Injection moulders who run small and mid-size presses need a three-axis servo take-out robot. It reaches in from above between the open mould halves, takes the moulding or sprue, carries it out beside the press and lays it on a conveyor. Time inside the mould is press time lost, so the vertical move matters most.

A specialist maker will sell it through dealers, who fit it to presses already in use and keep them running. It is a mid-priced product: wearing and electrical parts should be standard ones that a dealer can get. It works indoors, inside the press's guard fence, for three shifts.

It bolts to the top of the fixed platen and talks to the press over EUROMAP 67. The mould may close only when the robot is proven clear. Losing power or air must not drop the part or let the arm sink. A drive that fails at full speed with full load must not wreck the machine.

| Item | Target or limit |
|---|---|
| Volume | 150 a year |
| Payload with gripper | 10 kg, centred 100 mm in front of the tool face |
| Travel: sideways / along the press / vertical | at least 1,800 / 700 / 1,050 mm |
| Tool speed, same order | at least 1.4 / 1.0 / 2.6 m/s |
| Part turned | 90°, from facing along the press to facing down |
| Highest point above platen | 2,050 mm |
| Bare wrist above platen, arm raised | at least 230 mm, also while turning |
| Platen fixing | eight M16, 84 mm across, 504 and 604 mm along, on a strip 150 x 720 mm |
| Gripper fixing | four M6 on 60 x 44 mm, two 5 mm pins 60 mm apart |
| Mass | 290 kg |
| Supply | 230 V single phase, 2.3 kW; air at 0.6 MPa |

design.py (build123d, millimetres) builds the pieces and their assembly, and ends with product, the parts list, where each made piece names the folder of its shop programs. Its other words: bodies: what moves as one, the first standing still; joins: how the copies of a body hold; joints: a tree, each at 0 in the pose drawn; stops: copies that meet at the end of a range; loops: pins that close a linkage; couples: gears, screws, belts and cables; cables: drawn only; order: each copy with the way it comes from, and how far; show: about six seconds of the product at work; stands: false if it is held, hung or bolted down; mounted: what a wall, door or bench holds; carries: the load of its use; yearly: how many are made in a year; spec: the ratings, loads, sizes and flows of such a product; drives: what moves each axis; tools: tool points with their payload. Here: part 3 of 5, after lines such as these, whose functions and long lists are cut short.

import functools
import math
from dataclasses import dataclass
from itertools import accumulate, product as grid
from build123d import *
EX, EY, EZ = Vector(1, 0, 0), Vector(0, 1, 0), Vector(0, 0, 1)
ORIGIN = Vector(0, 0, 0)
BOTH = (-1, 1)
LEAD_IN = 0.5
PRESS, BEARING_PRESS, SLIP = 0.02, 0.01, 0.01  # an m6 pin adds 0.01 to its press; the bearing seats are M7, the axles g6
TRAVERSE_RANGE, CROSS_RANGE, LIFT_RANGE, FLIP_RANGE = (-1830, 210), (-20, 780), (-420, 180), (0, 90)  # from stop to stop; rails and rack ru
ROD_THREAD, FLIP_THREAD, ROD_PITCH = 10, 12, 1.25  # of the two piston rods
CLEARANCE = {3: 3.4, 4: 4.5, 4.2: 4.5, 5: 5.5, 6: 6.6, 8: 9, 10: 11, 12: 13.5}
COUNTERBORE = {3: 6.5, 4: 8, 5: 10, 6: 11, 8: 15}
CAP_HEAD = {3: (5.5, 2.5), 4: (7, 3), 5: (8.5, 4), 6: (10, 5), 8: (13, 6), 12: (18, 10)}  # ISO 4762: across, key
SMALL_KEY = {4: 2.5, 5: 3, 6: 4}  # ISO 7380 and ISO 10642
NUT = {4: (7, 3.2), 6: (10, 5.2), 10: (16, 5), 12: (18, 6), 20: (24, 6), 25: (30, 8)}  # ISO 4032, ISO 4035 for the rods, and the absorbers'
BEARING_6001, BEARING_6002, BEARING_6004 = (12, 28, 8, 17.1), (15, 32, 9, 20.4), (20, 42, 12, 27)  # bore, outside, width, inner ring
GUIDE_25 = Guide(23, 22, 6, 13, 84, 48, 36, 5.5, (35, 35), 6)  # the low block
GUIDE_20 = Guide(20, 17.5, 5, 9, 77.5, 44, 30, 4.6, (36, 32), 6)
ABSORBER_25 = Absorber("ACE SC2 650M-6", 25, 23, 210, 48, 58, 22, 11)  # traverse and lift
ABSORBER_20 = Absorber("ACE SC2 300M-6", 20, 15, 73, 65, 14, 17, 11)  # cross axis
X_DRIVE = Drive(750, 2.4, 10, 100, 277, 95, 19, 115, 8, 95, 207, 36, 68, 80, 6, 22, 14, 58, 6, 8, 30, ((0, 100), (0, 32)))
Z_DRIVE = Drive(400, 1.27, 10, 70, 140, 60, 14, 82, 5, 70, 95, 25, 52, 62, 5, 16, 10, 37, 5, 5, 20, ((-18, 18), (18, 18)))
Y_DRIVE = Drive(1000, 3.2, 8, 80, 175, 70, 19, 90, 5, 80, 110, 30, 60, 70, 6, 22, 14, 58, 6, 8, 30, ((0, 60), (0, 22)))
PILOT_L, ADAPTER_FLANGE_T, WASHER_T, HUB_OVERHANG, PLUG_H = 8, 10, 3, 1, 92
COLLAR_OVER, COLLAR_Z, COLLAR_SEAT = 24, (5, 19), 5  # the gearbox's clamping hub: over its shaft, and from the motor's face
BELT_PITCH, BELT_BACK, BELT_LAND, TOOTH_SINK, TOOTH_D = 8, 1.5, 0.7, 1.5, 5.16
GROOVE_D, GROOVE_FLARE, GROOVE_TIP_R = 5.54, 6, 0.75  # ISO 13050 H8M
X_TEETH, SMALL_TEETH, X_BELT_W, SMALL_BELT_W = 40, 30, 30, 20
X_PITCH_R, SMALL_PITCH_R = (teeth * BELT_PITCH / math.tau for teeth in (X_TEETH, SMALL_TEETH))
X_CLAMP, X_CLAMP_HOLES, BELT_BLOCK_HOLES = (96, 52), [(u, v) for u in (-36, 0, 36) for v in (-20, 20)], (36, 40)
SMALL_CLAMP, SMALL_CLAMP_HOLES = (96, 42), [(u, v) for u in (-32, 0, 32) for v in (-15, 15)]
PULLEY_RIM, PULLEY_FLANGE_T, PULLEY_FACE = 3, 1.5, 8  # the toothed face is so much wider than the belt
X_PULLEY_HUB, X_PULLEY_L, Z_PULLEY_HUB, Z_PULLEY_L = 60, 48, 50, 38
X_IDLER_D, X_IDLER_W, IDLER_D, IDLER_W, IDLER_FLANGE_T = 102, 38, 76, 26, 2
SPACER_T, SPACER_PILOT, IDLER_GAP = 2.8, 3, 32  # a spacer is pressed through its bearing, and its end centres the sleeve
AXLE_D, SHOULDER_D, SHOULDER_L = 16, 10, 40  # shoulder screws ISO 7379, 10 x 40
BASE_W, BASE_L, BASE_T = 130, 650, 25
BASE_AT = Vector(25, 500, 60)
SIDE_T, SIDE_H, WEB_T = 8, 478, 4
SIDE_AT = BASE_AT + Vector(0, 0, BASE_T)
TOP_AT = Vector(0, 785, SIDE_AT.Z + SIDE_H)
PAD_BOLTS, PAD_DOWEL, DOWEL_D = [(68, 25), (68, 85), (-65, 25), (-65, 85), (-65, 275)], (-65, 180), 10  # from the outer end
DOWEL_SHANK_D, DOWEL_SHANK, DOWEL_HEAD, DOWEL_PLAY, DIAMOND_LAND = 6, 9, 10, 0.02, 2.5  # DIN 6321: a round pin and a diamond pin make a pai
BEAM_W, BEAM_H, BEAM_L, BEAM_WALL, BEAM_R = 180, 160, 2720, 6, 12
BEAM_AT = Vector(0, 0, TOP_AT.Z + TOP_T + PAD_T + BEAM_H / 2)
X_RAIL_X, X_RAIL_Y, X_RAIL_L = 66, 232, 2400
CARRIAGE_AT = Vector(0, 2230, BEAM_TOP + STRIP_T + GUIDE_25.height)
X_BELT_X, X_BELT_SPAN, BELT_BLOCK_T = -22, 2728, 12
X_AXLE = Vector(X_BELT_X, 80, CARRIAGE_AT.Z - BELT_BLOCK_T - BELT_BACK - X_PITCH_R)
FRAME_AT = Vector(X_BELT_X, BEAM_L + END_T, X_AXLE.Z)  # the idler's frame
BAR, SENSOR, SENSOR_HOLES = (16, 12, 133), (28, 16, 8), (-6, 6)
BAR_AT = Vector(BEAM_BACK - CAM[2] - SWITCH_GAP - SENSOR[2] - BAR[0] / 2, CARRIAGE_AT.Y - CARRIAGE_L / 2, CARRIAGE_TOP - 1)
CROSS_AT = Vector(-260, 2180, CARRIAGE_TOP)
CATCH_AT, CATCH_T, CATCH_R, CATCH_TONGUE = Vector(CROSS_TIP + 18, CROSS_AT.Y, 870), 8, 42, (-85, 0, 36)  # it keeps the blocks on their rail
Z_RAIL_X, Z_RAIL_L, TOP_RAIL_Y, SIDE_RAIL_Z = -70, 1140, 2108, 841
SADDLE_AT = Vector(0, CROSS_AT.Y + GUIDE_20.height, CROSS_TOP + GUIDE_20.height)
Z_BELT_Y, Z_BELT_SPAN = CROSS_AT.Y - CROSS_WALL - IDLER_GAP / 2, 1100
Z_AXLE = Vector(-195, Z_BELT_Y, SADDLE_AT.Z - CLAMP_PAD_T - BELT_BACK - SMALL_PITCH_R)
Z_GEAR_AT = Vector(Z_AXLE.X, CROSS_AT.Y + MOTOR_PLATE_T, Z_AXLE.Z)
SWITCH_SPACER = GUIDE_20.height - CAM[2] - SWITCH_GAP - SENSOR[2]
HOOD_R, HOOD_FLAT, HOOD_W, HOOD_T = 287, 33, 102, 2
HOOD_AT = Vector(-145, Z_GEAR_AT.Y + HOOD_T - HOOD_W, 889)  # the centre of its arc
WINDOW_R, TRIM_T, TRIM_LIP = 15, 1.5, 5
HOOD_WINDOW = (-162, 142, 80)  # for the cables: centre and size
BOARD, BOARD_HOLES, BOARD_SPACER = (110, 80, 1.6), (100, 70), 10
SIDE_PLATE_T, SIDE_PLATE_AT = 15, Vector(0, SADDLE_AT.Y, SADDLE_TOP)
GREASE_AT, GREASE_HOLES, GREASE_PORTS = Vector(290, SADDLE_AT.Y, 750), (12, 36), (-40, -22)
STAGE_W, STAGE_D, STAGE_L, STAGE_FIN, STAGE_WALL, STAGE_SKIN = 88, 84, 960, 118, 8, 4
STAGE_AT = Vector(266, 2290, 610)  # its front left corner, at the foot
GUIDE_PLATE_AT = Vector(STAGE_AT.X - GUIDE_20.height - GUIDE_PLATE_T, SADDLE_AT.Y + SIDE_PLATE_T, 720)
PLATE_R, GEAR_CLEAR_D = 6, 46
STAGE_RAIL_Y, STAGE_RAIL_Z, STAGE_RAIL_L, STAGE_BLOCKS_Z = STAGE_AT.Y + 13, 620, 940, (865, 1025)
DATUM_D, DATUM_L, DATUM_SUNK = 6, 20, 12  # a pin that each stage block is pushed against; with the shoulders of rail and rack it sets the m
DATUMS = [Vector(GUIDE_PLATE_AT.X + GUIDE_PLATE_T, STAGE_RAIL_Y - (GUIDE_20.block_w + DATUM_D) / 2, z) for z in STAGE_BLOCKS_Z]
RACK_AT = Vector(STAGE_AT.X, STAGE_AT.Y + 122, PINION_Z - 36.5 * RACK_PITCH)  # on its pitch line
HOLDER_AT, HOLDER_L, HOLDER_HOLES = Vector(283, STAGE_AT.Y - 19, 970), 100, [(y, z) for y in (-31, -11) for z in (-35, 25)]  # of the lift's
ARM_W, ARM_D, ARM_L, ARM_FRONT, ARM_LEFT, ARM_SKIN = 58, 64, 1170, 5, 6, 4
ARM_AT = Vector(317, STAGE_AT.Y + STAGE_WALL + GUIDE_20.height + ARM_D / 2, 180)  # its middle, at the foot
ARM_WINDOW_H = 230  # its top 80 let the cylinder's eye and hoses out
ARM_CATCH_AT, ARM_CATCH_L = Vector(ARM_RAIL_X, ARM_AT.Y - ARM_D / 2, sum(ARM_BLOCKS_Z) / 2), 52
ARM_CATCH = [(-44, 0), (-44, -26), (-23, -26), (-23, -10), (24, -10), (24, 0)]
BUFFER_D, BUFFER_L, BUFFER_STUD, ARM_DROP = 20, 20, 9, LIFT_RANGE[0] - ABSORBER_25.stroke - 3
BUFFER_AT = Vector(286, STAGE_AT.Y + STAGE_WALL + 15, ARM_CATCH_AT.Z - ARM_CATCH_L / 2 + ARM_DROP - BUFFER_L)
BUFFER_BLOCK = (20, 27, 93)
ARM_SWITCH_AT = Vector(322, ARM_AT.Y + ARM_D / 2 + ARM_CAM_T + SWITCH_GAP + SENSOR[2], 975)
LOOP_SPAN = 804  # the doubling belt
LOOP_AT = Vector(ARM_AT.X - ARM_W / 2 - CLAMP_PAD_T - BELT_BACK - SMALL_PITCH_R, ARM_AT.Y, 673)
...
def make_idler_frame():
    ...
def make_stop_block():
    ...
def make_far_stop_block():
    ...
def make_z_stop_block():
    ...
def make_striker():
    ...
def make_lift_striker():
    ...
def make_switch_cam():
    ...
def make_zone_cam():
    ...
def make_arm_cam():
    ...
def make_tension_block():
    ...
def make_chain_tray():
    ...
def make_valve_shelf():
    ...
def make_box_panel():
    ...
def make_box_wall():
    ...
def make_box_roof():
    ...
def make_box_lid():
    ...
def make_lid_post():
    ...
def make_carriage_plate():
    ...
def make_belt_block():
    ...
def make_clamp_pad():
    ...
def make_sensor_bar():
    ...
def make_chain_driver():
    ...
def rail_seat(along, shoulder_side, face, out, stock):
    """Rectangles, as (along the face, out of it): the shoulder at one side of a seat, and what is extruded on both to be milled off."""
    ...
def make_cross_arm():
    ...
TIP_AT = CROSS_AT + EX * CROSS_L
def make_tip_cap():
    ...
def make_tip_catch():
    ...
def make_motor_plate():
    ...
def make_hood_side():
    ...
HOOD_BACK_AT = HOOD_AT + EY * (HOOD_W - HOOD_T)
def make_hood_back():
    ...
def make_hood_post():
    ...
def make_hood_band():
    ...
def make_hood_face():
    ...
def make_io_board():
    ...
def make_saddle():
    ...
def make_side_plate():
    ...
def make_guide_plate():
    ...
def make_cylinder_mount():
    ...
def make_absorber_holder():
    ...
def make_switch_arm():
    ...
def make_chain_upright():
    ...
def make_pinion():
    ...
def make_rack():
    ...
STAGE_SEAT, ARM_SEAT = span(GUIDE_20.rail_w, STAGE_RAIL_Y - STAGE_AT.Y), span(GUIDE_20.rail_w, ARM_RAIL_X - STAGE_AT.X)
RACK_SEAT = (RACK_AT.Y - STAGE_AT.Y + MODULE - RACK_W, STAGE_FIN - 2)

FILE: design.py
def stage_section(stock=0):
    """A channel, open to the rear; its left wall runs on as a fin for the rack. Each rail and the rack has a shoulder."""
    inner = STAGE_W - STAGE_SKIN
    with BuildSketch() as sketch:
        add(outline([(0, 0), (STAGE_W, 0), (STAGE_W, STAGE_D), (inner, STAGE_D), (inner, STAGE_WALL), (STAGE_WALL, STAGE_WALL), (STAGE_WALL, STAGE_FIN), (0, STAGE_FIN)], [1, 5, 1, 1, 2, 1, 1, 1]))
        for y, x in rail_seat(STAGE_SEAT, 1, 0, -1, stock) + rail_seat(RACK_SEAT, -1, 0, -1, stock):
            add(rectangle(x, y))
        for x, y in rail_seat(ARM_SEAT, 1, STAGE_WALL, 1, stock):
            add(rectangle(x, y))
    return sketch.sketch


def make_stage():
    with BuildPart() as part:
        along_z(stage_section(), (0, STAGE_L))
        for axle in local(LOOP_AXLES, STAGE_AT):
            along_x(rectangle(span(IDLER_GAP, axle.Y), span(PULLEY_WINDOW, axle.Z), PLATE_R), (0, STAGE_WALL), CUT)
        drill([(0, p.Y, p.Z) for p in local(ARM_CLAMP_SCREWS.points, STAGE_AT)], EX, ACCESS_D, STAGE_WALL)
        for screws in (STAGE_RAIL_SCREWS, ARM_RAIL_SCREWS, RACK_SCREWS, FORK_SCREWS, LOOP_TENSIONER_SCREWS, FOOT_SCREWS, LIFT_STRIKER_SCREWS):
            threads_for(screws, STAGE_AT, STAGE_WALL)
        drill(local(BUFFER_BLOCK_SCREWS.entries, STAGE_AT), -EY, CLEARANCE[BUFFER_BLOCK_SCREWS.d], STAGE_WALL)
    return part.part


def make_pulley_fork():
    face = STAGE_AT.X - LOOP_AT.X
    x, front, rear, end = (face - FORK_DEPTH, face), -IDLER_GAP / 2 - FORK_CHEEKS[0], IDLER_GAP / 2 + FORK_CHEEKS[1], -FORK_THROAT - FORK_BRIDGE
    with BuildPart() as part:
        along_x(rectangle((front, rear), (end, FORK_NOSE)), x)
        along_x(rectangle(span(IDLER_GAP), (-FORK_THROAT, 2 * FORK_NOSE), 7.5), x, CUT)
        with BuildSketch(Plane.YZ.offset(face)):
            with Locations(*((y, end + FORK_BRIDGE / 2) for y in FORK_HOLES)):
                SlotCenterToCenter(FORK_SLOT, CLEARANCE[FORK_SCREWS.d], rotation=90)
        extrude(amount=-FORK_DEPTH, mode=CUT)
        seat((0, rear, 0), -EY, SHOULDER_D, FORK_CHEEKS[1])
        drill([(0, front, 0)], EY, 8, FORK_CHEEKS[0])
        threads_for(PULL_SCREW, FORKS[1], FORK_BRIDGE)
    return part.part


def make_rod_foot():
    with BuildPart() as part:
        along_z(rectangle(span(FOOT_W), (-FOOT_NOSE, STAGE_AT.Y - FOOT_AT.Y)), (-FOOT_H, 0))
        drill([ORIGIN], -EZ, CLEARANCE[ROD_THREAD], FOOT_H)
        clearance_for(FOOT_SCREWS, FOOT_AT)
    return part.part


def make_buffer_block():
    wall = STAGE_AT.Y + STAGE_WALL - BUFFER_AT.Y
    with BuildPart() as part:
        block(span(BUFFER_BLOCK[0]), (wall, wall + BUFFER_BLOCK[1]), (-BUFFER_BLOCK[2], 0))
        tap([ORIGIN], -EZ, 6, BUFFER_STUD + 2)
        threads_for(BUFFER_BLOCK_SCREWS, BUFFER_AT, BUFFER_BLOCK[1])
    return part.part


def make_arm_catch():
    with BuildPart() as part:
        along_z(outline(ARM_CATCH), span(ARM_CATCH_L))
        threads_for(ARM_CATCH_SCREWS, ARM_CATCH_AT, -ARM_CATCH[3][1])
    return part.part


ARM_INSIDE = (ARM_LEFT - ARM_W / 2, ARM_W / 2 - ARM_SKIN), (ARM_FRONT - ARM_D / 2, ARM_D / 2 - ARM_SKIN)


def arm_section():
    with BuildSketch() as sketch:
        RectangleRounded(ARM_W, ARM_D, 3)
        add(rectangle(*ARM_INSIDE, 0.4), mode=CUT)
    return sketch.sketch


def make_lower_arm():
    eye = EYE_AT - ARM_AT
    with BuildPart() as part:
        along_z(arm_section(), (0, ARM_L))
        along_x(rectangle((ARM_INSIDE[1][0] + 0.5, ARM_INSIDE[1][1] - 0.5), (-2 * PLATE_R, ARM_WINDOW_H), PLATE_R), (ARM_W / 2 - ARM_SKIN, ARM_W / 2), CUT)
        drill([(eye.X, -ARM_D / 2, eye.Z)], EY, EYE_PIN_D, ARM_D)
        for screws in (ARM_BLOCK_SCREWS, ARM_CATCH_SCREWS):
            clearance_for(screws, ARM_AT)
            access_for(screws, ARM_AT, COUNTERBORE[6], ARM_D)
        threads_for(ARM_CAM_SCREWS, ARM_AT, ARM_SKIN)
        threads_for(ARM_CLAMP_SCREWS, ARM_AT, ARM_LEFT)
        clearance_for(WRIST_SCREWS, ARM_AT)
        clearance_for(Y_FOOT_SCREWS[1], ARM_AT)
    return part.part

# ======== Wrist
def make_wrist_fork():
    plug_x, plug_y = (ARM_AT.X - PIVOT_AT.X + ARM_INSIDE[0][0], PLUG_END), (ARM_INSIDE[1][0] + PLUG_PLAY, ARM_INSIDE[1][1] - PLUG_PLAY)
    with BuildPart() as part:
        along_y(outline(WRIST_OUTLINE, [0, 8, 0, WRIST_R - 1, 8, 11, 0]), span(ARM_D))
        block(plug_x, plug_y, (WRIST_H, WRIST_H + PLUG_L))
        block((WRIST_WEB, 2 * WRIST_R), span(WRIST_GAP), (-WRIST_R, WRIST_H + PLUG_L), CUT)
        along_x(rectangle(span(WRIST_GAP), (-2 * WRIST_R, WRIST_THROAT), 11), (-2 * WRIST_R, 0), CUT)
        drill([(0, -ARM_D / 2, 0)], EY, BEARING_LIP_D, ARM_D)
        for side in BOTH:
            seat((0, side * ARM_D / 2, 0), EY * -side, BEARING_6002[1] - BEARING_PRESS, BEARING_6002[2])
            block((WRIST_BACK, WRIST_R), (side * ARM_D / 2, side * (ARM_D / 2 - WRIST_GROOVE_DEPTH)), WRIST_GROOVE, CUT)
        drill([(WRIST_WEB, y, z) for y, z in (*WRIST_PORTS, WRIST_SOCKET)], -EX, PORT_D, WRIST_WEB - WRIST_BACK)
        threads_for(WRIST_SCREWS, PIVOT_AT, PLUG_END - plug_x[0])
        for screws in WRIST_STOP_SCREWS:
            threads_for(screws, PIVOT_AT)
    return part.part


def make_flip_block():
    with BuildPart() as part:
        along_y(outline(BLOCK_OUTLINE, [12, 8, 0, 0, 8, 8, 12]), span(BLOCK_W))
        block((-BLOCK_FACE, BLOCK_FACE), span(SLOT_W), (SLOT_FLOOR, BLOCK_FACE), CUT)
        seat((0, -BLOCK_W / 2, 0), EY, BEARING_6002[0], BLOCK_W)
        seat((CRANK, -BLOCK_W / 2, CRANK), EY, CRANK_PIN_D - PRESS, BLOCK_W)
        drill([ORIGIN], -EZ, SET_SCREW.d, WRIST_R)
        threads_for(TOOL_SCREWS, PIVOT_AT)
        drill(local(TOOL_PINS, PIVOT_AT), -EX, TOOL_PIN_D - PRESS, TOOL_PIN_L)
    return part.part


def make_tool_plate():
    with BuildPart() as part:
        along_x(rectangle(*map(span, TOOL_SIZE), 5), (0, TOOL_T))
        along_x(rectangle(span(TOOL_NOTCH[0]), span(2 * TOOL_NOTCH[1], TOOL_SIZE[1] / 2), 6), (0, TOOL_T), CUT)  # room for the rod end
        drill([(0, p.X, p.Y) for p in corners(*TOOL_HOLES)], EX, 6, TOOL_T)  # four M6 for the gripper
        for side in BOTH:
            seat((TOOL_T, side * TOOL_HOLES[0] / 2, 0), -EX, GRIPPER_PIN_D, TOOL_T)
        drill(local(TOOL_PINS, TOOL_AT), EX, TOOL_PIN_D + PRESS, TOOL_T)
        clearance_for(TOOL_SCREWS, TOOL_AT)
    return part.part


SHAFT_GROOVE, PIN_GROOVE = (span(clip[2] + 0.1, ARM_D + play + clip[2] / 2) for clip, play in ((CLIP_12, SHAFT_PLAY), (CLIP_8, PIN_PLAY)))


def pin_profile(d, head, clip, groove):
    """A headed pin through the arm's depth, with a groove for a DIN 6799 clip."""
    return profile((0, -HEAD_T), (head, -HEAD_T, LEAD_IN), (head, 0), (d, 0), (d, groove[0]), (clip[0], groove[0]), (clip[0], groove[1]), (d, groove[1]), (d, ARM_D + 4, LEAD_IN), (0, ARM_D + 4))


SHAFT_PROFILE, PIN_PROFILE = pin_profile(BEARING_6002[0] - SLIP, SHAFT_HEAD, CLIP_12, SHAFT_GROOVE), pin_profile(EYE_PIN_D - 0.04, PIN_HEAD, CLIP_8, PIN_GROOVE)


def make_pivot_shaft():
    with BuildPart() as part:
        turn(SHAFT_PROFILE)
        block((BEARING_6002[0] / 2 - SHAFT_FLAT, SHAFT_HEAD), span(SHAFT_HEAD), span(FLAT_L, ARM_D / 2), CUT)
    return part.part


def make_cylinder_pin():
    return plain_turned(PIN_PROFILE)


# ======== Bought parts
@functools.cache
def make_screw(kind, d, length):
    with BuildPart() as part:
        turn(profile((0, 0), (d, 0), (d, -length, 0.1 * d), (0, -length)))
        if kind == "Cap":
            turn(profile((0, 0), (CAP_HEAD[d][0], 0), (CAP_HEAD[d][0], d, 0.1 * d), (0, d)))
            hexagon(CAP_HEAD[d][1], (0.45 * d, d), CUT)
        elif kind == "Button":
            turn([(0, 0), (1.9 * d if d < 6 else 10.5, 0), (1.7 * d, 0.22 * d), (0.8 * d, 0.55 * d), (0, 0.55 * d)])
            hexagon(SMALL_KEY[d], (0.15 * d, d), CUT)
        elif kind == "Countersunk":
            turn([(0, 0), (2.24 * d, 0), (d, -0.62 * d), (0, -0.62 * d)])
            hexagon(SMALL_KEY[d], (-0.44 * d, 0), CUT)
        elif kind == "Hexagon":
            hexagon(NUT[d][0], (0, 4))
        elif kind == "Set":
            hexagon(d / 2, (-0.6 * d, 0), CUT)
        else:
            turn([(0, 0), (8, 0), (8, 2), (5.2, 3.5), (0, 3.5)])
            block(span(4.4), span(0.9), (1.6, 4), CUT)
            block(span(0.9), span(4.4), (1.6, 4), CUT)
    return part.part


def make_shoulder_screw():
    with BuildPart() as part:
        turn(profile((0, 7), (16, 7, 0.7), (16, 0), (9.97, 0), (9.97, -SHOULDER_L), (8, -SHOULDER_L), (8, -SHOULDER_L - 13, 0.8), (0, -SHOULDER_L - 13)))
        hexagon(5, (3, 7), CUT)
    return part.part


def make_nut(d):
    with BuildPart() as part:
        hexagon(NUT[d][0], (0, NUT[d][1]))
        drill([ORIGIN], EZ, d, NUT[d][1])
    return part.part


def make_ring(bore, outside, length):
    return plain_turned([(bore, 0), (outside, 0), (outside, length), (bore, length)])


def make_dowel(d, length):
    return plain_turned(profile((0, 0), (d, 0, 0.1 * d), (d, length, 0.1 * d), (0, length)))


def make_locating_pin(diamond=False):
    """z = 0 is the joint's face. A diamond pin bears only across the line to its round partner."""
    head = DOWEL_D - DOWEL_PLAY
    with BuildPart() as part:
        turn(profile((0, -DOWEL_SHANK), (DOWEL_SHANK_D, -DOWEL_SHANK, LEAD_IN), (DOWEL_SHANK_D, 0), (head, 0), (head, DOWEL_HEAD - 4), (head - 3, DOWEL_HEAD), (0, DOWEL_HEAD)))
        for a, b in grid(BOTH, BOTH) if diamond else ():
            along_z(outline([(0, b * 0.4 * head), (a * head / 2, b * DIAMOND_LAND / 2), (a * head, b * head), (0, b * head)]), (0, DOWEL_HEAD), CUT)
    return part.part


def make_clip(groove, outside, t):
    with BuildPart() as part:
        turn([(groove, 0), (outside, 0), (outside, t), (groove, t)])
        along_z(outline([(0, -0.4 * groove), (outside, -0.6 * groove), (outside, 0.6 * groove), (0, 0.4 * groove)]), (0, t), CUT)
    return part.part


def make_inner_ring(bearing):
    return make_ring(bearing[0], bearing[3], bearing[2])


def make_outer_ring(bearing):
    return make_ring(bearing[3] + 0.1, bearing[1], bearing[2])


def rail_section(guide, play=0):
    w, h, waist = guide.rail_w / 2 + play, guide.rail_h, guide.rail_w / 2 - 3 + play
    half = [(w, 0), (w, 0.25 * h + play), (waist, 0.4 * h + play), (waist, 0.55 * h - play), (w, 0.7 * h - play), (w, h - 1.5 + play), (w - 1.5, h + play)]
    return outline(half + [(-y, z) for y, z in half[::-1]])


def make_rail(guide, length):
    with BuildPart() as part:
        along_x(rail_section(guide), (0, length))
        drill([(u, 0, 0) for u in rail_holes(length)], EZ, guide.screw + 1, guide.rail_h)
        drill([(u, 0, guide.screw_seat) for u in rail_holes(length)], EZ, 1.5 * guide.screw + 2, guide.rail_h)
    return part.part


def make_block(guide):
    with BuildPart() as part:
        block(span(guide.block_l - 26), span(guide.block_w), (guide.skirt, guide.height))
        block(span(guide.block_l), span(guide.block_w - 2), (guide.skirt, guide.height - 3))  # end caps and wipers
        along_x(rail_section(guide, 0.03), span(guide.block_l), CUT)
        drill(corners(*guide.holes, guide.height), -EZ, guide.screw, guide.thread_depth)
    return part.part


def plug_places(drive):
    """The motor's power plug and its feedback plug."""
    return [Vector(drive.frame / 2, across, along - drive.motor_l) for across, along in drive.plugs]


def make_motor(drive):
    half = drive.frame / 2
    with BuildPart() as part:
        along_z(rectangle(span(drive.frame), span(drive.frame), 4), (-drive.motor_l, 0))
        with BuildSketch(Plane.XY.offset(drive.plugs[1][1] + 18 - drive.motor_l)):  # the seam of the encoder's cover
            Rectangle(drive.frame, drive.frame)
            RectangleRounded(drive.frame - 2, drive.frame - 2, 4, mode=CUT)
        extrude(amount=1.5, mode=CUT)
        boss([ORIGIN], EZ, drive.motor_pilot, 3)
        for at, d in zip(plug_places(drive), (27, 23)):
            block((half, half + 6), span(d + 4, at.Y), span(d + 4, at.Z))
            for start, end, less in ((6, 20, 5), (20, 42, 0), (42, 48, 4), (48, 70, 1), (70, PLUG_H, 10)):
                boss([at + EX * start], EX, d - less, end - start)
        drill(ring(drive.motor_circle), -EZ, drive.motor_screw, 14)
        drill([EZ * 3], -EZ, drive.motor_shaft + 0.1, 23)
        drill([EZ * -20], -EZ, half + 0.2, drive.motor_l - 70)
    return part.part


def make_rotor(drive):
    with BuildPart() as part:
        boss([EZ * 30], -EZ, drive.motor_shaft, 51)
        boss([EZ * -20.05], -EZ, drive.frame / 2, drive.motor_l - 70.1)
    return part.part


def make_gearbox(drive):
    with BuildPart() as part:
        turn(profile((0, PILOT_L), (drive.pilot - 0.02, PILOT_L, LEAD_IN), (drive.pilot - 0.02, 0), (drive.gear_d, 0, 1), (drive.gear_d, 32 - drive.gear_l), (drive.gear_d - 3, 32 - drive.gear_l),
                     (drive.gear_d - 3, 28 - drive.gear_l), (drive.gear_d, 28 - drive.gear_l), (drive.gear_d, -drive.gear_l), (0, -drive.gear_l)))
        drill([EZ * PILOT_L], -EZ, drive.shaft + 8.1, PILOT_L + 20)
        drill([EZ * -20], -EZ, drive.pilot - 10, drive.gear_l - 40)
        drill([EZ * -drive.gear_l], EZ, drive.shaft + 14.1, 20)
        drill(ring(drive.circle), -EZ, drive.screw, 16)
    return part.part


def make_adapter(drive):
    with BuildPart() as part:
        along_z(rectangle(span(drive.frame), span(drive.frame), 4), (0, drive.adapter_l))
        drill([ORIGIN], EZ, drive.motor_pilot + 0.04, 4)
        drill([ORIGIN], EZ, drive.shaft + COLLAR_OVER + 2, COLLAR_Z[1] + 1)
        drill([ORIGIN], EZ, drive.shaft + 14.1, drive.adapter_l)
        drill([collar_screw_at(drive)], -EY, 8, drive.frame / 2)  # for the key
        drill(ring(drive.motor_circle), EZ, CLEARANCE[drive.motor_screw], ADAPTER_FLANGE_T)
        drill(ring(drive.motor_circle, z=ADAPTER_FLANGE_T), EZ, COUNTERBORE[drive.motor_screw], drive.adapter_l)
    return part.part


def make_gear_output(drive):
    with BuildPart() as part:
        turn(profile((0, drive.shaft_l), (drive.shaft, drive.shaft_l, LEAD_IN), (drive.shaft, drive.collar_l), (drive.shaft + 8, drive.collar_l), (drive.shaft + 8, -20.05),
                     (drive.pilot - 10.1, -20.05), (drive.pilot - 10.1, -drive.gear_l / 2), (0, -drive.gear_l / 2)))
        block((0, keyway_reach(drive) - 0.3), span(drive.key - 0.02), (drive.collar_l + 2, drive.shaft_l - 2))
        drill([EZ * drive.shaft_l], -EZ, drive.end_screw, 19)
    return part.part


def make_gear_input(drive):
    """The sun shaft with its slit clamping hub, from the motor's face."""
    sun, collar, screw = (drive.adapter_l + 20.05, drive.adapter_l + drive.gear_l / 2 - 0.1), drive.shaft + COLLAR_OVER, collar_screw_at(drive)
    with BuildPart() as part:
        turn([(0, sun[1]), (drive.pilot - 10.1, sun[1]), (drive.pilot - 10.1, sun[0]), (drive.shaft + 14, sun[0]), (drive.shaft + 14, COLLAR_Z[1]), (collar, COLLAR_Z[1]),
              (collar, COLLAR_Z[0]), (drive.motor_shaft, COLLAR_Z[0]), (drive.motor_shaft, 31), (0, 31)])
        block((0, collar), span(1), (0, 31), CUT)
        drill([screw], -EY, COUNTERBORE[4], collar)
        drill([screw], EY, CLEARANCE[4], COLLAR_SEAT)
        drill([screw], EY, 4, collar)
    return part.part


def make_shaft_washer(drive):
    return make_ring(CLEARANCE[drive.end_screw], drive.washer, WASHER_T)


def pulley_teeth(teeth):
    """HTD 8M: round-bottomed grooves whose flanks flare, with a radius at each tip."""
    pitch_r, r, flare = teeth * BELT_PITCH / math.tau, GROOVE_D / 2, math.radians(GROOVE_FLARE)
    feet = [Vector(pitch_r - TOOTH_SINK - r * math.sin(flare), side * r * math.cos(flare)) for side in BOTH]
    mouths = [foot + Vector(math.cos(flare), side * math.sin(flare)) * r for side, foot in zip(BOTH, feet)]
    with BuildSketch() as groove:
        with BuildLine():
            ThreePointArc(feet[0], (pitch_r - TOOTH_SINK - r, 0), feet[1])
            Polyline(feet[1], mouths[1], mouths[0], feet[0])
        make_face()
    with BuildSketch() as sketch:
        Circle(pitch_r - BELT_LAND)
        with PolarLocations(0, teeth):
            add(groove.sketch, mode=CUT)
        fillet([v for v in sketch.vertices() if Vector(v).length > pitch_r - BELT_LAND - 0.01], GROOVE_TIP_R)
    return sketch.sketch


def make_pulley(drive, teeth, hub, length, belt_w, flanges):
    """With one flange, it is on the hub's side."""
    face, rim = length - belt_w - PULLEY_FACE, round(teeth * BELT_PITCH / math.pi + 2 * PULLEY_RIM)
    with BuildPart() as part:
        boss([ORIGIN], EZ, hub, face)
        along_z(pulley_teeth(teeth), (face, length))
        boss([EZ * face, EZ * (length - PULLEY_FLANGE_T)][:flanges], EZ, rim, PULLEY_FLANGE_T)
        seat(ORIGIN, EZ, drive.shaft, length)
        drill([EZ * (drive.shaft_l - drive.collar_l + HUB_OVERHANG)], EZ, drive.washer + 2, length)
        keyway(drive, length)
    return part.part


def make_belt(pitch_r, centres, width):
    """A loop about two wheels on the x axis, the first at the origin."""
    half = centres + math.pi * pitch_r

    def on_belt(s, sink):
        side, s = (-1 if s % (2 * half) >= half else 1), s % half
        p = Vector(s - centres / 2, pitch_r - sink) if s <= centres else Vector(centres / 2, 0) + Vector(0, pitch_r - sink).rotate(Axis.Z, -math.degrees((s - centres) / pitch_r))
        return p * side + EX * centres / 2

    foot = math.sqrt(TOOTH_D ** 2 / 4 - (TOOTH_SINK - BELT_LAND) ** 2)
    edges = []
    for s in range(0, round(2 * half), BELT_PITCH):
        start, end, following = (on_belt(s + step, BELT_LAND - 0.02) for step in (-foot, foot, BELT_PITCH - foot))
        edges += [Edge.make_three_point_arc(start, on_belt(s, TOOTH_SINK + TOOTH_D / 2), end), Edge.make_line(end, following)]
    with BuildSketch() as back:
        with Locations((centres / 2, 0)):
            SlotCenterToCenter(centres, 2 * (pitch_r + BELT_BACK))
    return Solid.extrude(Face(back.wire(), [Wire(edges)]).moved(Pos(0, 0, -width / 2)), EZ * width)


def make_belt_clamp(size, holes, d, countersunk=False):
    """A toothed clamp plate; z = 0 is the back of the belt."""
    land = BELT_BACK + BELT_LAND
    with BuildPart() as part:
        block(span(size[0]), span(size[1]), (land, CLAMP_TOP))
        reach = int(size[0] / 2 / BELT_PITCH)
        drill([(k * BELT_PITCH, -holes[-1][1] + 4, BELT_BACK + TOOTH_SINK) for k in range(-reach, reach + 1)], EY, GROOVE_D, 2 * holes[-1][1] - 8)
        drill(holes, EZ, d, CLAMP_TOP)
        if countersunk:
            countersink([(u, v, CLAMP_TOP) for u, v in holes], -EZ, 11.25, d)
    return part.part


def make_buffer():
    return plain_turned(profile((0, BUFFER_L), (BUFFER_D, BUFFER_L, 2), (BUFFER_D, 0), (6, 0), (6, -BUFFER_STUD, LEAD_IN), (0, -BUFFER_STUD)))


def make_absorber(absorber):
    """z = 0 is the face of its holder."""
    d, plunger, head = absorber.d, 0.4 * absorber.d, absorber.proud + absorber.stroke
    return plain_turned(profile((0, -absorber.sunk), (d, -absorber.sunk, 1), (d, absorber.proud, 1), (plunger, absorber.proud), (plunger, head), (absorber.head_d, head),
                                (absorber.head_d, absorber.reach, 1), (0, absorber.reach)))


def make_sensor():
    with BuildPart() as part:
        along_z(rectangle(span(SENSOR[0]), span(SENSOR[1]), 1), (0, SENSOR[2]))
        drill([(u, 0, 0) for u in SENSOR_HOLES], EZ, 3.4, SENSOR[2])
        drill([(u, 0, 4) for u in SENSOR_HOLES], EZ, 6.5, SENSOR[2])
    return part.part


def make_chain_link(chain, foot_screw=None):
    """Pins at the origin, eyes one pitch on; +z is the inside of the bend. With a foot it is the chain's end."""
    r, half = CHAIN_H / 2, chain.width / 2
    with BuildPart() as part:
        for side in BOTH:
            inner, outer = (side * (half - CHAIN_SIDE), side * (half - CHAIN_SIDE / 2 - 0.1)), (side * (half - CHAIN_SIDE / 2 + 0.1), side * half)
            along_y(outline([(-r, -r), (chain.pitch - r - 1, -r), (chain.pitch - r - 1, r), (-r, r)], [r - 0.5, 0, 0, r - 0.5]), inner)
            along_y(outline([(r + 1, -r), (chain.pitch + r, -r), (chain.pitch + r, r), (r + 1, r)], [0, r - 0.5, r - 0.5, 0]), outer)
            block((r + 1, chain.pitch - r - 1), (inner[0], outer[1]), (-r, r))
            boss([(0, inner[1], 0)], EY * side, CHAIN_PIN, CHAIN_SIDE / 2 - 1)
            drill([(chain.pitch, outer[0], 0)], EY * side, CHAIN_PIN + 0.2, CHAIN_SIDE / 2)
            drill([(0, side * half, 0)], EY * -side, CHAIN_PIN / 2, CHAIN_SIDE / 2)
            block(span(14, chain.pitch / 2), span(chain.width - 2 * CHAIN_SIDE), (side * r, side * (r - CHAIN_BAR)))
        if foot_screw:
            block(span(14, chain.pitch / 2), span(chain.width - 2 * CHAIN_SIDE), (-CHAIN_SEAT, -r))
            drill(chain.foot_holes, EZ, foot_screw, CHAIN_FOOT + CHAIN_BAR)
    return part.part


def make_balance_cylinder():
    with BuildPart() as part:
        along_z(rectangle(span(BALANCE_W - 1), span(BALANCE_W - 1), 9), (0, BALANCE_L))
        for z in ((0, BALANCE_CAP), (BALANCE_L - BALANCE_CAP, BALANCE_L)):
            along_z(rectangle(span(BALANCE_W), span(BALANCE_W), 5), z)
        boss([ORIGIN], -EZ, BALANCE_SPIGOT, 18)
        boss([(BALANCE_W / 2, 0, BALANCE_CAP / 2)], EX, 16, 10)  # the air port
        boss([(BALANCE_W / 2, 0, BALANCE_L - BALANCE_CAP / 2)], EX, 9, 22)  # a silencer
        boss([(BALANCE_W / 2 + 14, 0, BALANCE_L - BALANCE_CAP / 2)], EX, 16, 14)
        drill([EZ * BALANCE_CAP], EZ, BALANCE_BORE, BALANCE_STROKE + BALANCE_PISTON)
        drill([EZ * -18], EZ, ROD_D + 0.06, 44)
        drill(corners(BALANCE_HOLES, BALANCE_HOLES), EZ, 6, 16)
    return part.part


def make_balance_rod():
    piston, (tip, neck) = BALANCE_CAP + (BALANCE_STROKE - sum(LIFT_RANGE)) / 2, (FOOT_AT.Z - BALANCE_AT.Z + z for z in ROD_THREAD_Z)
    return plain_turned([(0, piston + BALANCE_PISTON), (BALANCE_BORE - 0.06, piston + BALANCE_PISTON), (BALANCE_BORE - 0.06, piston), (ROD_D, piston), (ROD_D, neck),
                         (ROD_THREAD, neck), (ROD_THREAD, tip), (0, tip)])


def make_relief_regulator():
    half, wall = RELIEF_W / 2, GUIDE_PLATE_AT.Y - RELIEF_AT.Y
    with BuildPart() as part:
        block(span(2 * RELIEF_HOLES[1] + 14), (wall, wall + 4), (-half - 18, half))
        block(span(RELIEF_W), (wall + 4, half), span(RELIEF_W))
        turn(profile((0, -half), (40, -half), (40, -half - 22, 5), (24, -half - 22), (24, -half - 40, 2), (0, -half - 40)))
        boss([EX * -half], -EX, 16, 4)  # outlet
        boss([EZ * half], EZ, 16, 16)  # inlet
        clearance_for(RELIEF_SCREWS, RELIEF_AT)
    return part.part


def make_grease_block():
    with BuildPart() as part:
        block(span(24), (-16, 0), (GREASE_PORTS[0] - 10, GREASE_HOLES[1] + 10))
        for z in GREASE_PORTS:  # a tube's fitting at the side, its nipple in front
            boss([(-12, -8, z)], -EX, 9, 14)
            boss([(0, -16, z)], -EY, 6.5, 10)
        clearance_for(GREASE_SCREWS, GREASE_AT)
    return part.part


def round_barrel(turn_by, r, z):
    return Vector(r, 0, z).rotate(Axis.Z, turn_by)


def make_flip_cylinder():
    start, end = FLIP_BARREL
    with BuildPart() as part:
        turn(profile((0, start), (FLIP_CAP_D, start, 2), (FLIP_CAP_D, start + FLIP_CAP), (FLIP_TUBE_D, start + FLIP_CAP), (FLIP_TUBE_D, end - FLIP_CAP), (FLIP_CAP_D, end - FLIP_CAP), (FLIP_CAP_D, end),
                     (FLIP_TUBE_D, end), (FLIP_TUBE_D, end + 2), (FLIP_CAP_D, end + 2), (FLIP_CAP_D, end + LOCK_L, 2), (0, end + LOCK_L)))
        boss([(0, -(ARM_INSIDE[1][0] + 0.2), 0)], -EY, 16, ARM_INSIDE[1][1] - ARM_INSIDE[1][0] - 0.4)
        block(span(15), span(16), (0, start))
        for turn_by, z in FLIP_PORTS:  # elbows; those of the two caps have throttles
            boss([round_barrel(turn_by, FLIP_BORE / 2, z)], round_barrel(turn_by, 1, 0), 11, ELBOW_R + 6 - FLIP_BORE / 2)
            boss([round_barrel(turn_by, ELBOW_R, z)], -EZ, 9, ELBOW_L)
        with Locations(*(Rot(0, 0, REED_TURN) * Pos(FLIP_TUBE_D / 2 + 2, 0, z) for z in REEDS)):
            Box(7, 6, REED_L, align=UPRIGHT)
        drill([(0, -ARM_D / 2, 0)], EY, EYE_PIN_D, ARM_D)
        drill([EZ * (start + FLIP_CAP)], EZ, FLIP_BORE, FLIP_STROKE + FLIP_PISTON)
        drill([EZ * (end - FLIP_CAP)], EZ, FLIP_ROD_D + 0.06, FLIP_CAP + LOCK_L)
    return part.part


def make_flip_rod():
    piston = FLIP_BARREL[0] + FLIP_CAP + (FLIP_STROKE - ROD_STROKE) / 2
    return plain_turned([(0, piston), (FLIP_BORE - 0.06, piston), (FLIP_BORE - 0.06, piston + FLIP_PISTON), (FLIP_ROD_D, piston + FLIP_PISTON), (FLIP_ROD_D, ROD_NECK),
                         (FLIP_THREAD, ROD_NECK), (FLIP_THREAD, ROD_NECK + 24), (0, ROD_NECK + 24)])


def make_rod_end():
    with BuildPart() as part:
        boss([(0, -6, 0)], EY, ROD_END_D, 12)
        boss([(0, -ROD_END_W / 2, 0)], EY, 15.4, ROD_END_W)
        boss([EZ * -ROD_END_L], EZ, ROD_END_SHANK, ROD_END_L - 17)
        boss([EZ * -ROD_END_L], EZ, ROD_END_COLLAR, 6.5)
        block(span(12), span(12), (-17, 0))
        drill([(0, -ROD_END_W / 2, 0)], EY, CRANK_PIN_D + 0.04, ROD_END_W)
        drill([EZ * -ROD_END_L], EZ, FLIP_THREAD, 22)
    return part.part


def make_fitting():
    with BuildPart() as part:
        boss([EZ * -6], EZ, PORT_D, 6)
        hexagon(13, (0, 4))
        boss([EZ * 4], EZ, 11, 13)
        boss([EZ * 11], EX, 10, 16)
        drill([EZ * -6], EZ, 4.5, 19)
        drill([EZ * 11], EX, 4, 16)
    return part.part


def make_socket():
    with BuildPart() as part:
        boss([ORIGIN], -EZ, PORT_D, WRIST_WEB - WRIST_BACK)
        hexagon(13, (0, 3))
        boss([EZ * 3], EZ, 8, 8)
        drill(ring(3.4, (0, 120, 240), 11), -EZ, 1, 6)
    return part.part


def make_unit(name):
    """A unit in the control box, with its terminal strip and its vents."""
    height, width, depth, _ = UNITS[name]
    with BuildPart() as part:
        block(span(height), span(width), (0, depth - 10))
        block(span(height + 2 * UNIT_TAB), span(16), (0, TAB_T))
        block(span(height - 30), span(14), (depth - 10, depth))
        for k in range(4):
            block((height / 2 - 2, height / 2), span(width - 10), span(3, 14 + 9 * k), CUT)
        drill([(side * (height + UNIT_TAB) / 2, 0, 0) for side in BOTH], EZ, CLEARANCE[UNIT_SCREWS.d], TAB_T)
    return part.part


def entry_hole(k):
    return Vector((k - (len(ENTRY_CABLES) - 1) / 2) * ENTRY_PITCH, 0, 0)


def make_cable_entry():
    with BuildPart() as part:
        along_z(rectangle(span(ENTRY[0]), span(ENTRY[1]), 5), (0, ENTRY[2]))
        for k, d in enumerate(ENTRY_CABLES):
            drill([entry_hole(k)], EZ, d, ENTRY[2])
        clearance_for(ENTRY_SCREWS, ENTRY_PLACE)
    return part.part


def make_filter():
    """A louvred frame; its mat isn't drawn"""
    with BuildPart() as part:
        along_z(rectangle(span(FILTER_W), span(FILTER_W), 6), (0, FILTER_T))
        with BuildSketch():
            with GridLocations(9, 0, 8, 1):
                Rectangle(5, 68)
        extrude(amount=FILTER_T, mode=CUT)
        drill(corners(FAN_HOLES, FAN_HOLES), EZ, CLEARANCE[4], FILTER_EAR)
        drill(corners(FAN_HOLES, FAN_HOLES, FILTER_EAR), EZ, 9, FILTER_T)
    return part.part


def make_isolator():
    with BuildPart() as part:
        boss([ORIGIN], -EZ, ISOLATOR_D, ISOLATOR_L)
        along_z(rectangle(span(ISOLATOR_W), span(ISOLATOR_W), 5), (0, ISOLATOR_T))
        boss([EZ * ISOLATOR_T], EZ, 50, 12)
        along_z(rectangle(span(48), span(12), 3), (ISOLATOR_T, 32))
        clearance_for(ISOLATOR_SCREWS, ISOLATOR_PLACE)
    return part.part


def make_gland():
    with BuildPart() as part:
        boss([EZ * -8], EZ, GLAND_D, 8)
        hexagon(24, (0, 5))
        turn(profile((0, 5), (22, 5), (22, 24, 4), (0, 24)))
        drill([EZ * -8], EZ, 12, 32)
    return part.part


def make_grommet(length, width, t):
    """A U-shaped rubber strip round the edge of a window in a sheet."""
    def window_less(inset):
        return rectangle(span(length - 2 * inset), span(width - 2 * inset), WINDOW_R - inset)

    with BuildPart() as part:
        along_z(window_less(0), (0, t))
        for z in ((-TRIM_T, 0), (t, t + TRIM_T)):
            along_z(window_less(-TRIM_LIP), z)
        along_z(window_less(TRIM_T), (-TRIM_T, t + TRIM_T), CUT)
    return part.part


def make_earth_lug():
    with BuildPart() as part:
        boss([ORIGIN], EZ, 9, LUG_T)
        block((0, LUG_L), span(6), (0, LUG_T))
        block((LUG_L - 10, LUG_L), span(6), (0, 6))
        drill([ORIGIN], EZ, 4.3, LUG_T)
    return part.part


def make_fan():
    with BuildPart() as part:
        along_z(rectangle(span(FAN_W), span(FAN_W), 4), (0, FAN_T))
        drill([ORIGIN], EZ, FAN_W - 4, FAN_T)
        boss([EZ * 2], EZ, 34, FAN_T - 2)
        for size in ((FAN_W - 2, 4), (4, FAN_W - 2)):
            block(*map(span, size), (FAN_T - 3, FAN_T))
        drill(corners(FAN_HOLES, FAN_HOLES), EZ, 4.4, FAN_T)
    return part.part


def make_stop_button():
    with BuildPart() as part:
        turn(profile((0, -40), (BUTTON_D - 3, -40), (BUTTON_D - 3, -12), (BUTTON_D, -12), (BUTTON_D, 0), (29, 0), (29, 8), (20, 8), (20, 18), (40, 18), (40, 30, 5), (0, 30)))
    return part.part


def make_regulator():
    with BuildPart() as part:
        block((0, TAB_T), span(2 * REGULATOR_HOLES[1] + 14), span(30))
        block((TAB_T, 40), (-60, -10), span(44))  # shut-off valve and filter
        block((TAB_T, 36), (-10, 60), span(40))  # regulator, soft start and pressure switch
        for y in (-35, 30):
            boss([(22, y, 20)], EZ, 24, 22)
        boss([(40, -35, 0)], EX, 24, 5)
        boss([(36, 35, 0)], EX, 36, 12)
        clearance_for(REGULATOR_SCREWS, REGULATOR_AT)
    return part.part


def make_valve_bank():
    with BuildPart() as part:
        block(span(56), span(132), (0, FOOT_T))
        for y in (-36, -12, 12, 36):
            along_z(rectangle(span(52), span(20, y), 3), (FOOT_T, 52))
            boss([(26, y, 30), (26, y, 44)], EX, 10, 7)  # manual overrides
            boss([(-26, y, 30), (-26, y, 44)], -EX, 11, 7)  # ports
        block(span(56), span(100), (52, 58))
        drill([(0, y, 0) for y in VALVE_HOLES], EZ, 5.5, FOOT_T)
    return part.part


def make_ejector():
    with BuildPart() as part:
        block(span(30), span(80), (0, FOOT_T))
        along_z(rectangle(span(30), span(50), 3), (FOOT_T, 40))
        boss([(0, -25, 30)], EY, 22, 50)
        drill([(0, y, 0) for y in EJECTOR_HOLES], EZ, 5.5, FOOT_T)
    return part.part

def make_inlet():
    with BuildPart() as part:
        block(span(40), span(2 * INLET_HOLES[1] + 14), (-4, 0))
        along_z(rectangle(span(42), span(116), 5), (-60, -4))
        boss([(0, y, -60) for y in INLET_PORTS], -EZ, 22, 16)
        drill([(0, y, 0) for y in INLET_HOLES], -EZ, 5.5, 4)
    return part.part


def fasteners(kind, d, length):
    """Every copy of one screw, in the order of its names."""
    return [facing(p, -s.axis) * make_screw(kind, d, length) for s in ALL_SCREWS if (s.kind, s.d, s.length) == (kind, d, length) for p in s.points]


def copies(places, piece):
    return [place * piece for place in places]


def seats(wheels, width, inset, way=1):
    """A place at each face of each wheel, `inset` into it, for a part that stands outward from there (or inward, with way -1)."""
    return [wheel * facing(EZ * side * (width / 2 - inset), EZ * side * way) for wheel in wheels for side in BOTH]


# ======== Assembly
X_BELT_PLACE, Z_BELT_PLACE, LOOP_PLACE = facing(X_AXLE, EX, EY), facing(Z_AXLE, -EY, EX), facing(LOOP_AT, EY, EZ)
WRIST_AXLE = facing(PIVOT_AT, EY, -EZ)
SHAFT_PLACE, PIN_PLACE = WRIST_AXLE * Pos(0, 0, -ARM_D / 2), facing(EYE_AT - EY * ARM_D / 2, EY, EZ)
GLAND_PLACES = [facing(BOX_AT + Vector(0, y, z), EX) for y, z in GLANDS]


def on_shaft(gear, drive, washer=False):
    return gear * Pos(0, 0, drive.shaft_l + HUB_OVERHANG if washer else drive.collar_l)


if __name__ == "__main__":
    assembly = Compound(children=[
        Location(BASE_AT) * make_base_plate(),  # Base plate-1
        *copies([Location(SIDE_AT + EX * side * (BASE_W - SIDE_T) / 2) for side in BOTH], make_pedestal_side()),  # Pedestal side
        Location(SIDE_AT) * make_near_web(),  # Near web-1
        Location(SIDE_AT) * make_far_web(),  # Far web-1
        Location(TOP_AT) * make_top_plate(),  # Top plate-1
        *copies(PADS, make_beam_pad()),  # Beam pad
        *copies(ROUND_PINS, make_locating_pin()),  # Dowel
        *copies(DIAMOND_PINS, make_locating_pin(diamond=True)),  # Diamond pin
        Location(BEAM_AT) * make_beam(),  # Beam-1
        Location(BEAM_AT) * make_beam_head(),  # Beam head-1
        Location(BEAM_AT + EY * BEAM_L) * make_end_plate(),  # End plate-1
        *copies(STRIPS, make_rail_strip()),  # Rail strip
        Location(BEAM_AT) * make_beam_cap(),  # Beam cap-1
        *copies(X_RAILS, make_rail(GUIDE_25, X_RAIL_L)),  # X rail
        *copies(X_BLOCKS, make_block(GUIDE_25)),  # Block 25
        X_GEAR * make_drive_flange(),  # Drive flange-1
        X_GEAR * make_gearbox(X_DRIVE),  # X gearbox-1
        X_GEAR * make_gear_output(X_DRIVE),  # X gear output-1
        X_MOTOR * make_gear_input(X_DRIVE),  # X gear input-1
        X_MOTOR * make_adapter(X_DRIVE),  # X gear adapter-1
        X_MOTOR * make_motor(X_DRIVE),  # X motor-1
        X_MOTOR * make_rotor(X_DRIVE),  # X rotor-1
        on_shaft(X_GEAR, X_DRIVE) * make_pulley(X_DRIVE, X_TEETH, X_PULLEY_HUB, X_PULLEY_L, X_BELT_W, 1),  # X pulley-1
        *copies([on_shaft(X_GEAR, X_DRIVE, True), on_shaft(Y_GEAR, Y_DRIVE, True)], make_shaft_washer(X_DRIVE)),  # Shaft washer 30
        Location(FRAME_AT) * make_idler_frame(),  # Idler frame-1
        X_IDLER * make_idler_axle(),  # Idler axle-1
        X_IDLER * make_x_idler(),  # X idler-1
        *copies(seats([X_IDLER], X_IDLER_W, BEARING_6004[2]), make_inner_ring(BEARING_6004)),  # Inner ring 6004
        *copies(seats([X_IDLER], X_IDLER_W, BEARING_6004[2]), make_outer_ring(BEARING_6004)),  # Outer ring 6004
        *copies(seats([X_IDLER], X_IDLER_W, 0, -1), make_axle_spacer()),  # Axle spacer
        X_IDLER * Pos(0, 0, -AXLE_SLEEVE_L / 2) * make_axle_sleeve(),  # Axle sleeve-1
        X_BELT_PLACE * make_belt(X_PITCH_R, X_BELT_SPAN, X_BELT_W),  # X belt-1
        X_STOPS[0] * make_stop_block(),  # Stop block-1
        X_STOPS[1] * make_far_stop_block(),  # Far stop block-1
        *copies(Z_STOPS, make_z_stop_block()),  # Z stop block
        Location(HOLDER_AT) * make_absorber_holder(),  # Absorber holder-1
        *copies(X_ABSORBERS + LIFT_ABSORBERS, make_absorber(ABSORBER_25)),  # Shock absorber M25
        *copies(X_ABSORBERS + LIFT_ABSORBERS, make_nut(ABSORBER_25.d)),  # Absorber nut M25
        *copies(Z_ABSORBERS, make_absorber(ABSORBER_20)),  # Shock absorber M20
        *copies(Z_ABSORBERS, make_nut(ABSORBER_20.d)),  # Absorber nut M20
        *copies(STRIKERS, make_striker()),  # Striker
        *copies(LIFT_STRIKERS, make_lift_striker()),  # Lift striker
        *copies(X_CAMS + Z_CAMS, make_switch_cam()),  # Switch cam
        ZONE_CAM * make_zone_cam(),  # Zone cam-1
        ARM_CAM * make_arm_cam(),  # Arm cam-1
        *copies([Z_SENSOR * Pos(u, 0, -SWITCH_SPACER) for u in SENSOR_HOLES], make_ring(3.2, 6, SWITCH_SPACER)),  # Switch spacer
        *copies(TENSIONERS, make_tension_block()),  # Tension block
        *copies([X_SENSOR, Z_SENSOR], make_sensor()),  # Proximity switch
        *copies(Y_SENSORS, make_sensor()),  # Lift switch
        *copies([ZONE_SENSOR, ARM_SENSOR], make_sensor()),  # Safety switch
        Location(ARM_SWITCH_AT) * make_switch_arm(),  # Switch arm-1
        Location(TRAY_AT) * make_chain_tray(),  # Chain tray-1
        Location(SHELF_AT) * make_valve_shelf(),  # Valve shelf-1
        Location(VALVES_AT) * make_valve_bank(),  # Valve bank-1
        Location(EJECTOR_AT) * make_ejector(),  # Vacuum ejector-1
        Location(INLET_AT) * make_inlet(),  # Base connector-1
        Location(BOX_AT) * make_box_panel(),  # Box panel-1
        Location(BOX_AT) * make_box_wall(),  # Box wall-1
        Location(BOX_AT) * make_box_roof(),  # Box roof-1
        ENTRY_PLACE * make_cable_entry(),  # Cable entry-1
        *copies(FILTERS, make_filter()),  # Air filter
        Location(LID_AT) * make_box_lid(),  # Box lid-1
        *copies(POST_PLACES, make_lid_post()),  # Lid post
        *copies(UNIT_PLACES["Line filter"], make_unit("Line filter")),  # Line filter
        *copies(UNIT_PLACES["Contactor"], make_unit("Contactor")),  # Contactor
        *copies(UNIT_PLACES["Safety relay"], make_unit("Safety relay")),  # Safety relay
        *copies(UNIT_PLACES["Power supply"], make_unit("Power supply")),  # Power supply
        *copies(UNIT_PLACES["Press interface"], make_unit("Press interface")),  # Press interface
        *copies(UNIT_PLACES["Controller"], make_unit("Controller")),  # Controller
        *copies(UNIT_PLACES["Servo drive"], make_unit("Servo drive")),  # Servo drive
        *copies(UNIT_PLACES["Braking resistor"], make_unit("Braking resistor")),  # Braking resistor
        *copies(GLAND_PLACES, make_gland()),  # Cable gland
        *copies([*(facing(at, -EX, -EY) for at in EARTHS_AT), facing(LID_EARTH_AT, EX, -EY)], make_earth_lug()),  # Earth lug
        FAN_PLACE * make_fan(),  # Fan-1
        *copies([facing(p, screws.axis) for screws in (FAN_SCREWS, ENTRY_SCREWS, OUTLET_SCREWS, LID_EARTH_SCREW, ISOLATOR_SCREWS) for p in screws.entries], make_nut(4)),  # Nut M4
        facing(BUTTON_AT, -EX) * make_stop_button(),  # Stop button-1
        facing(BUTTON_AT + EX * BOX_T, EX) * make_ring(BUTTON_D, 29, 6),  # Button nut-1
        ISOLATOR_PLACE * make_isolator(),  # Isolator-1
        Location(REGULATOR_AT) * make_regulator(),  # Air regulator-1
        Location(CARRIAGE_AT) * make_carriage_plate(),  # Carriage plate-1
        X_CLAMP_PLACE * make_belt_block(),  # Belt block-1
        X_CLAMP_PLACE * make_belt_clamp(X_CLAMP, X_CLAMP_HOLES, 5),  # X belt clamp-1
        Location(BAR_AT) * make_sensor_bar(),  # Sensor bar-1
        Location(DRIVER_AT) * make_chain_driver(),  # Chain driver-1
        Location(CROSS_AT) * make_cross_arm(),  # Cross arm-1
        Location(TIP_AT) * make_tip_cap(),  # Tip cap-1
        Location(CATCH_AT) * make_tip_catch(),  # Tip catch-1
        *copies(Z_RAILS, make_rail(GUIDE_20, Z_RAIL_L)),  # Z rail
        *copies(TOP_BLOCKS + SIDE_BLOCKS + STAGE_BLOCKS + ARM_BLOCKS, make_block(GUIDE_20)),  # Block 20
        Location(Z_GEAR_AT) * make_motor_plate(),  # Motor plate-1
        Z_GEAR * make_gearbox(Z_DRIVE),  # Z gearbox-1
        Z_GEAR * make_gear_output(Z_DRIVE),  # Z gear output-1
        Z_MOTOR * make_gear_input(Z_DRIVE),  # Z gear input-1
        Z_MOTOR * make_adapter(Z_DRIVE),  # Z gear adapter-1
        Z_MOTOR * make_motor(Z_DRIVE),  # Z motor-1
        Z_MOTOR * make_rotor(Z_DRIVE),  # Z rotor-1
        on_shaft(Z_GEAR, Z_DRIVE) * make_pulley(Z_DRIVE, SMALL_TEETH, Z_PULLEY_HUB, Z_PULLEY_L, SMALL_BELT_W, 2),  # Z pulley-1
        on_shaft(Z_GEAR, Z_DRIVE, True) * make_shaft_washer(Z_DRIVE),  # Shaft washer 20-1
        *copies(IDLERS, make_idler()),  # Idler
        *copies(seats(IDLERS, IDLER_W, BEARING_6001[2]), make_inner_ring(BEARING_6001)),  # Inner ring 6001
        *copies(seats(IDLERS, IDLER_W, BEARING_6001[2]), make_outer_ring(BEARING_6001)),  # Outer ring 6001
        *copies(seats(IDLERS, IDLER_W, 0, -1), make_idler_spacer()),  # Idler spacer
        *copies([idler * Pos(0, 0, -IDLER_SLEEVE_L / 2) for idler in IDLERS], make_idler_sleeve()),  # Idler sleeve
        *copies([idler * Pos(0, 0, SHOULDER_L - IDLER_GAP / 2) for idler in IDLERS], make_shoulder_screw()),  # Shoulder screw
        Z_BELT_PLACE * make_belt(SMALL_PITCH_R, Z_BELT_SPAN, SMALL_BELT_W),  # Z belt-1
        BOARD_PLACE * make_io_board(),  # IO board-1
        *copies([BOARD_PLACE * Pos(p) for p in corners(*BOARD_HOLES, -BOARD_SPACER)], make_ring(3.2, 6, BOARD_SPACER)),  # Board spacer
        Location(HOOD_AT) * make_hood_side(),  # Hood side-1

        *copies(HOOD_POST_PLACES, make_hood_post()),  # Hood post
        Location(HOOD_BACK_AT) * make_hood_back(),  # Hood back-1
        facing(HOOD_BACK_AT + Vector(HOOD_WINDOW[0], 0, HOOD_WINDOW[1]), EY, EX) * make_grommet(HOOD_WINDOW[2], HOOD_WINDOW[2], HOOD_T),  # Hood grommet-1
        Location(HOOD_AT) * make_hood_band(),  # Hood band-1
        Location(HOOD_AT + Vector(HOOD_FLAT, HOOD_T, 0)) * make_hood_face(),  # Hood face-1
        Location(SADDLE_AT) * make_saddle(),  # Saddle-1
        Location(SIDE_PLATE_AT) * make_side_plate(),  # Side plate-1
        Location(GUIDE_PLATE_AT) * make_guide_plate(),  # Guide plate-1
        *copies([facing(p - EX * DATUM_SUNK, EX) for p in DATUMS], make_dowel(DATUM_D, DATUM_L)),  # Datum pin
        Location(GREASE_AT) * make_grease_block(),  # Grease block-1
        Location(RELIEF_AT) * make_relief_regulator(),  # Balance regulator-1
        *copies([Z_CLAMP_PLACE, ANCHOR_PLACE, ARM_CLAMP_PLACE], make_clamp_pad()),  # Clamp pad
        Z_CLAMP_PLACE * make_belt_clamp(SMALL_CLAMP, SMALL_CLAMP_HOLES, 5),  # Z belt clamp-1
        *copies([ANCHOR_PLACE, ARM_CLAMP_PLACE], make_belt_clamp(SMALL_CLAMP, SMALL_CLAMP_HOLES, 5.5, True)),  # Y belt clamp
        Location(BALANCE_AT) * make_cylinder_mount(),  # Cylinder mount-1
        Location(BALANCE_AT) * make_balance_cylinder(),  # Balance cylinder-1
        Location(BALANCE_AT) * make_balance_rod(),  # Balance rod-1
        Location(UPRIGHT_AT) * make_chain_upright(),  # Chain upright-1
        Y_GEAR * make_gearbox(Y_DRIVE),  # Y gearbox-1
        Y_GEAR * make_gear_output(Y_DRIVE),  # Y gear output-1
        Y_MOTOR * make_gear_input(Y_DRIVE),  # Y gear input-1
        Y_MOTOR * make_adapter(Y_DRIVE),  # Y gear adapter-1
        Y_MOTOR * make_motor(Y_DRIVE),  # Y motor-1
        Y_MOTOR * make_rotor(Y_DRIVE),  # Y rotor-1
        on_shaft(Y_GEAR, Y_DRIVE) * make_pinion(),  # Pinion-1
        Location(STAGE_AT) * make_stage(),  # Stage-1
        Location(RACK_AT) * make_rack(),  # Rack-1
        STAGE_RAIL * make_rail(GUIDE_20, STAGE_RAIL_L),  # Stage rail-1
        *copies(FORKS, make_pulley_fork()),  # Pulley fork
        Location(FOOT_AT) * make_rod_foot(),  # Rod foot-1
        LOOP_PLACE * make_belt(SMALL_PITCH_R, LOOP_SPAN, SMALL_BELT_W),  # Doubling belt-1
        Location(ARM_AT) * make_lower_arm(),  # Lower arm-1
        ARM_RAIL * make_rail(GUIDE_20, STAGE_RAIL_L),  # Arm rail-1
        Location(ARM_CATCH_AT) * make_arm_catch(),  # Arm catch-1
        Location(BUFFER_AT) * make_buffer_block(),  # Buffer block-1
        Location(BUFFER_AT) * make_buffer(),  # Buffer-1
        Location(PIVOT_AT) * make_wrist_fork(),  # Wrist fork-1
        *copies(seats([WRIST_AXLE], ARM_D, BEARING_6002[2]), make_inner_ring(BEARING_6002)),  # Inner ring 6002
        *copies(seats([WRIST_AXLE], ARM_D, BEARING_6002[2]), make_outer_ring(BEARING_6002)),  # Outer ring 6002
        SHAFT_PLACE * make_pivot_shaft(),  # Pivot shaft-1
        SHAFT_PLACE * Pos(0, 0, ARM_D + SHAFT_PLAY) * make_clip(*CLIP_12),  # Shaft clip-1
        Location(PIVOT_AT) * make_flip_block(),  # Flip block-1
        Location(TOOL_AT) * make_tool_plate(),  # Tool plate-1
        *copies([facing(p - EX * 7, EX) for p in TOOL_PINS], make_dowel(TOOL_PIN_D, TOOL_PIN_L)),  # Tool pin
        facing(CRANK_AT - EY * 18, EY) * make_dowel(CRANK_PIN_D, 36),  # Crank pin-1
        BARREL * make_flip_cylinder(),  # Flip cylinder-1
        BARREL * make_flip_rod(),  # Flip rod-1
        BARREL * Pos(0, 0, ROD_REACH) * make_rod_end(),  # Rod end-1
        PIN_PLACE * make_cylinder_pin(),  # Cylinder pin-1
        PIN_PLACE * Pos(0, 0, ARM_D + PIN_PLAY) * make_clip(*CLIP_8),  # Pin clip-1
        *copies([Location(at) for at in ROD_NUTS_AT], make_nut(ROD_THREAD)),  # Rod nut
        BARREL * Pos(0, 0, ROD_REACH - ROD_END_L - NUT[FLIP_THREAD][1]) * make_nut(FLIP_THREAD),  # Flip rod nut-1
        *copies(WRIST_STOPS, make_nut(6)),  # Lock nut
        *copies(FITTINGS, make_fitting()),  # Air fitting
        SOCKET_PLACE * make_socket(),  # Gripper socket-1
        *copies(X_CHAIN.places[1:-1], make_chain_link(X_CHAIN)),  # X chain link
        *copies([X_CHAIN.places[0], X_CHAIN.places[-1]], make_chain_link(X_CHAIN, 5)),  # X chain end
        *copies(Z_CHAIN.places[1:-1], make_chain_link(Z_CHAIN)),  # Z chain link
        *copies([Z_CHAIN.places[0], Z_CHAIN.places[-1]], make_chain_link(Z_CHAIN, 5)),  # Z chain end
        *copies(Y_CHAIN.places[1:-1], make_chain_link(Y_CHAIN)),  # Y chain link
        *copies([Y_CHAIN.places[0], Y_CHAIN.places[-1]], make_chain_link(Y_CHAIN, 4)),  # Y chain end
        *fasteners("Button", 4, 6),  # Button screw M4x6
        *fasteners("Button", 4, 10),  # Button screw M4x10
        *fasteners("Button", 4, 12),  # Button screw M4x12
        *fasteners("Button", 4, 16),  # Button screw M4x16
        *fasteners("Button", 4, 35),  # Button screw M4x35
        *fasteners("Button", 5, 8),  # Button screw M5x8
        *fasteners("Button", 5, 10),  # Button screw M5x10
        *fasteners("Button", 5, 12),  # Button screw M5x12
        *fasteners("Button", 5, 16),  # Button screw M5x16
        *fasteners("Button", 6, 10),  # Button screw M6x10
        *fasteners("Button", 6, 16),  # Button screw M6x16
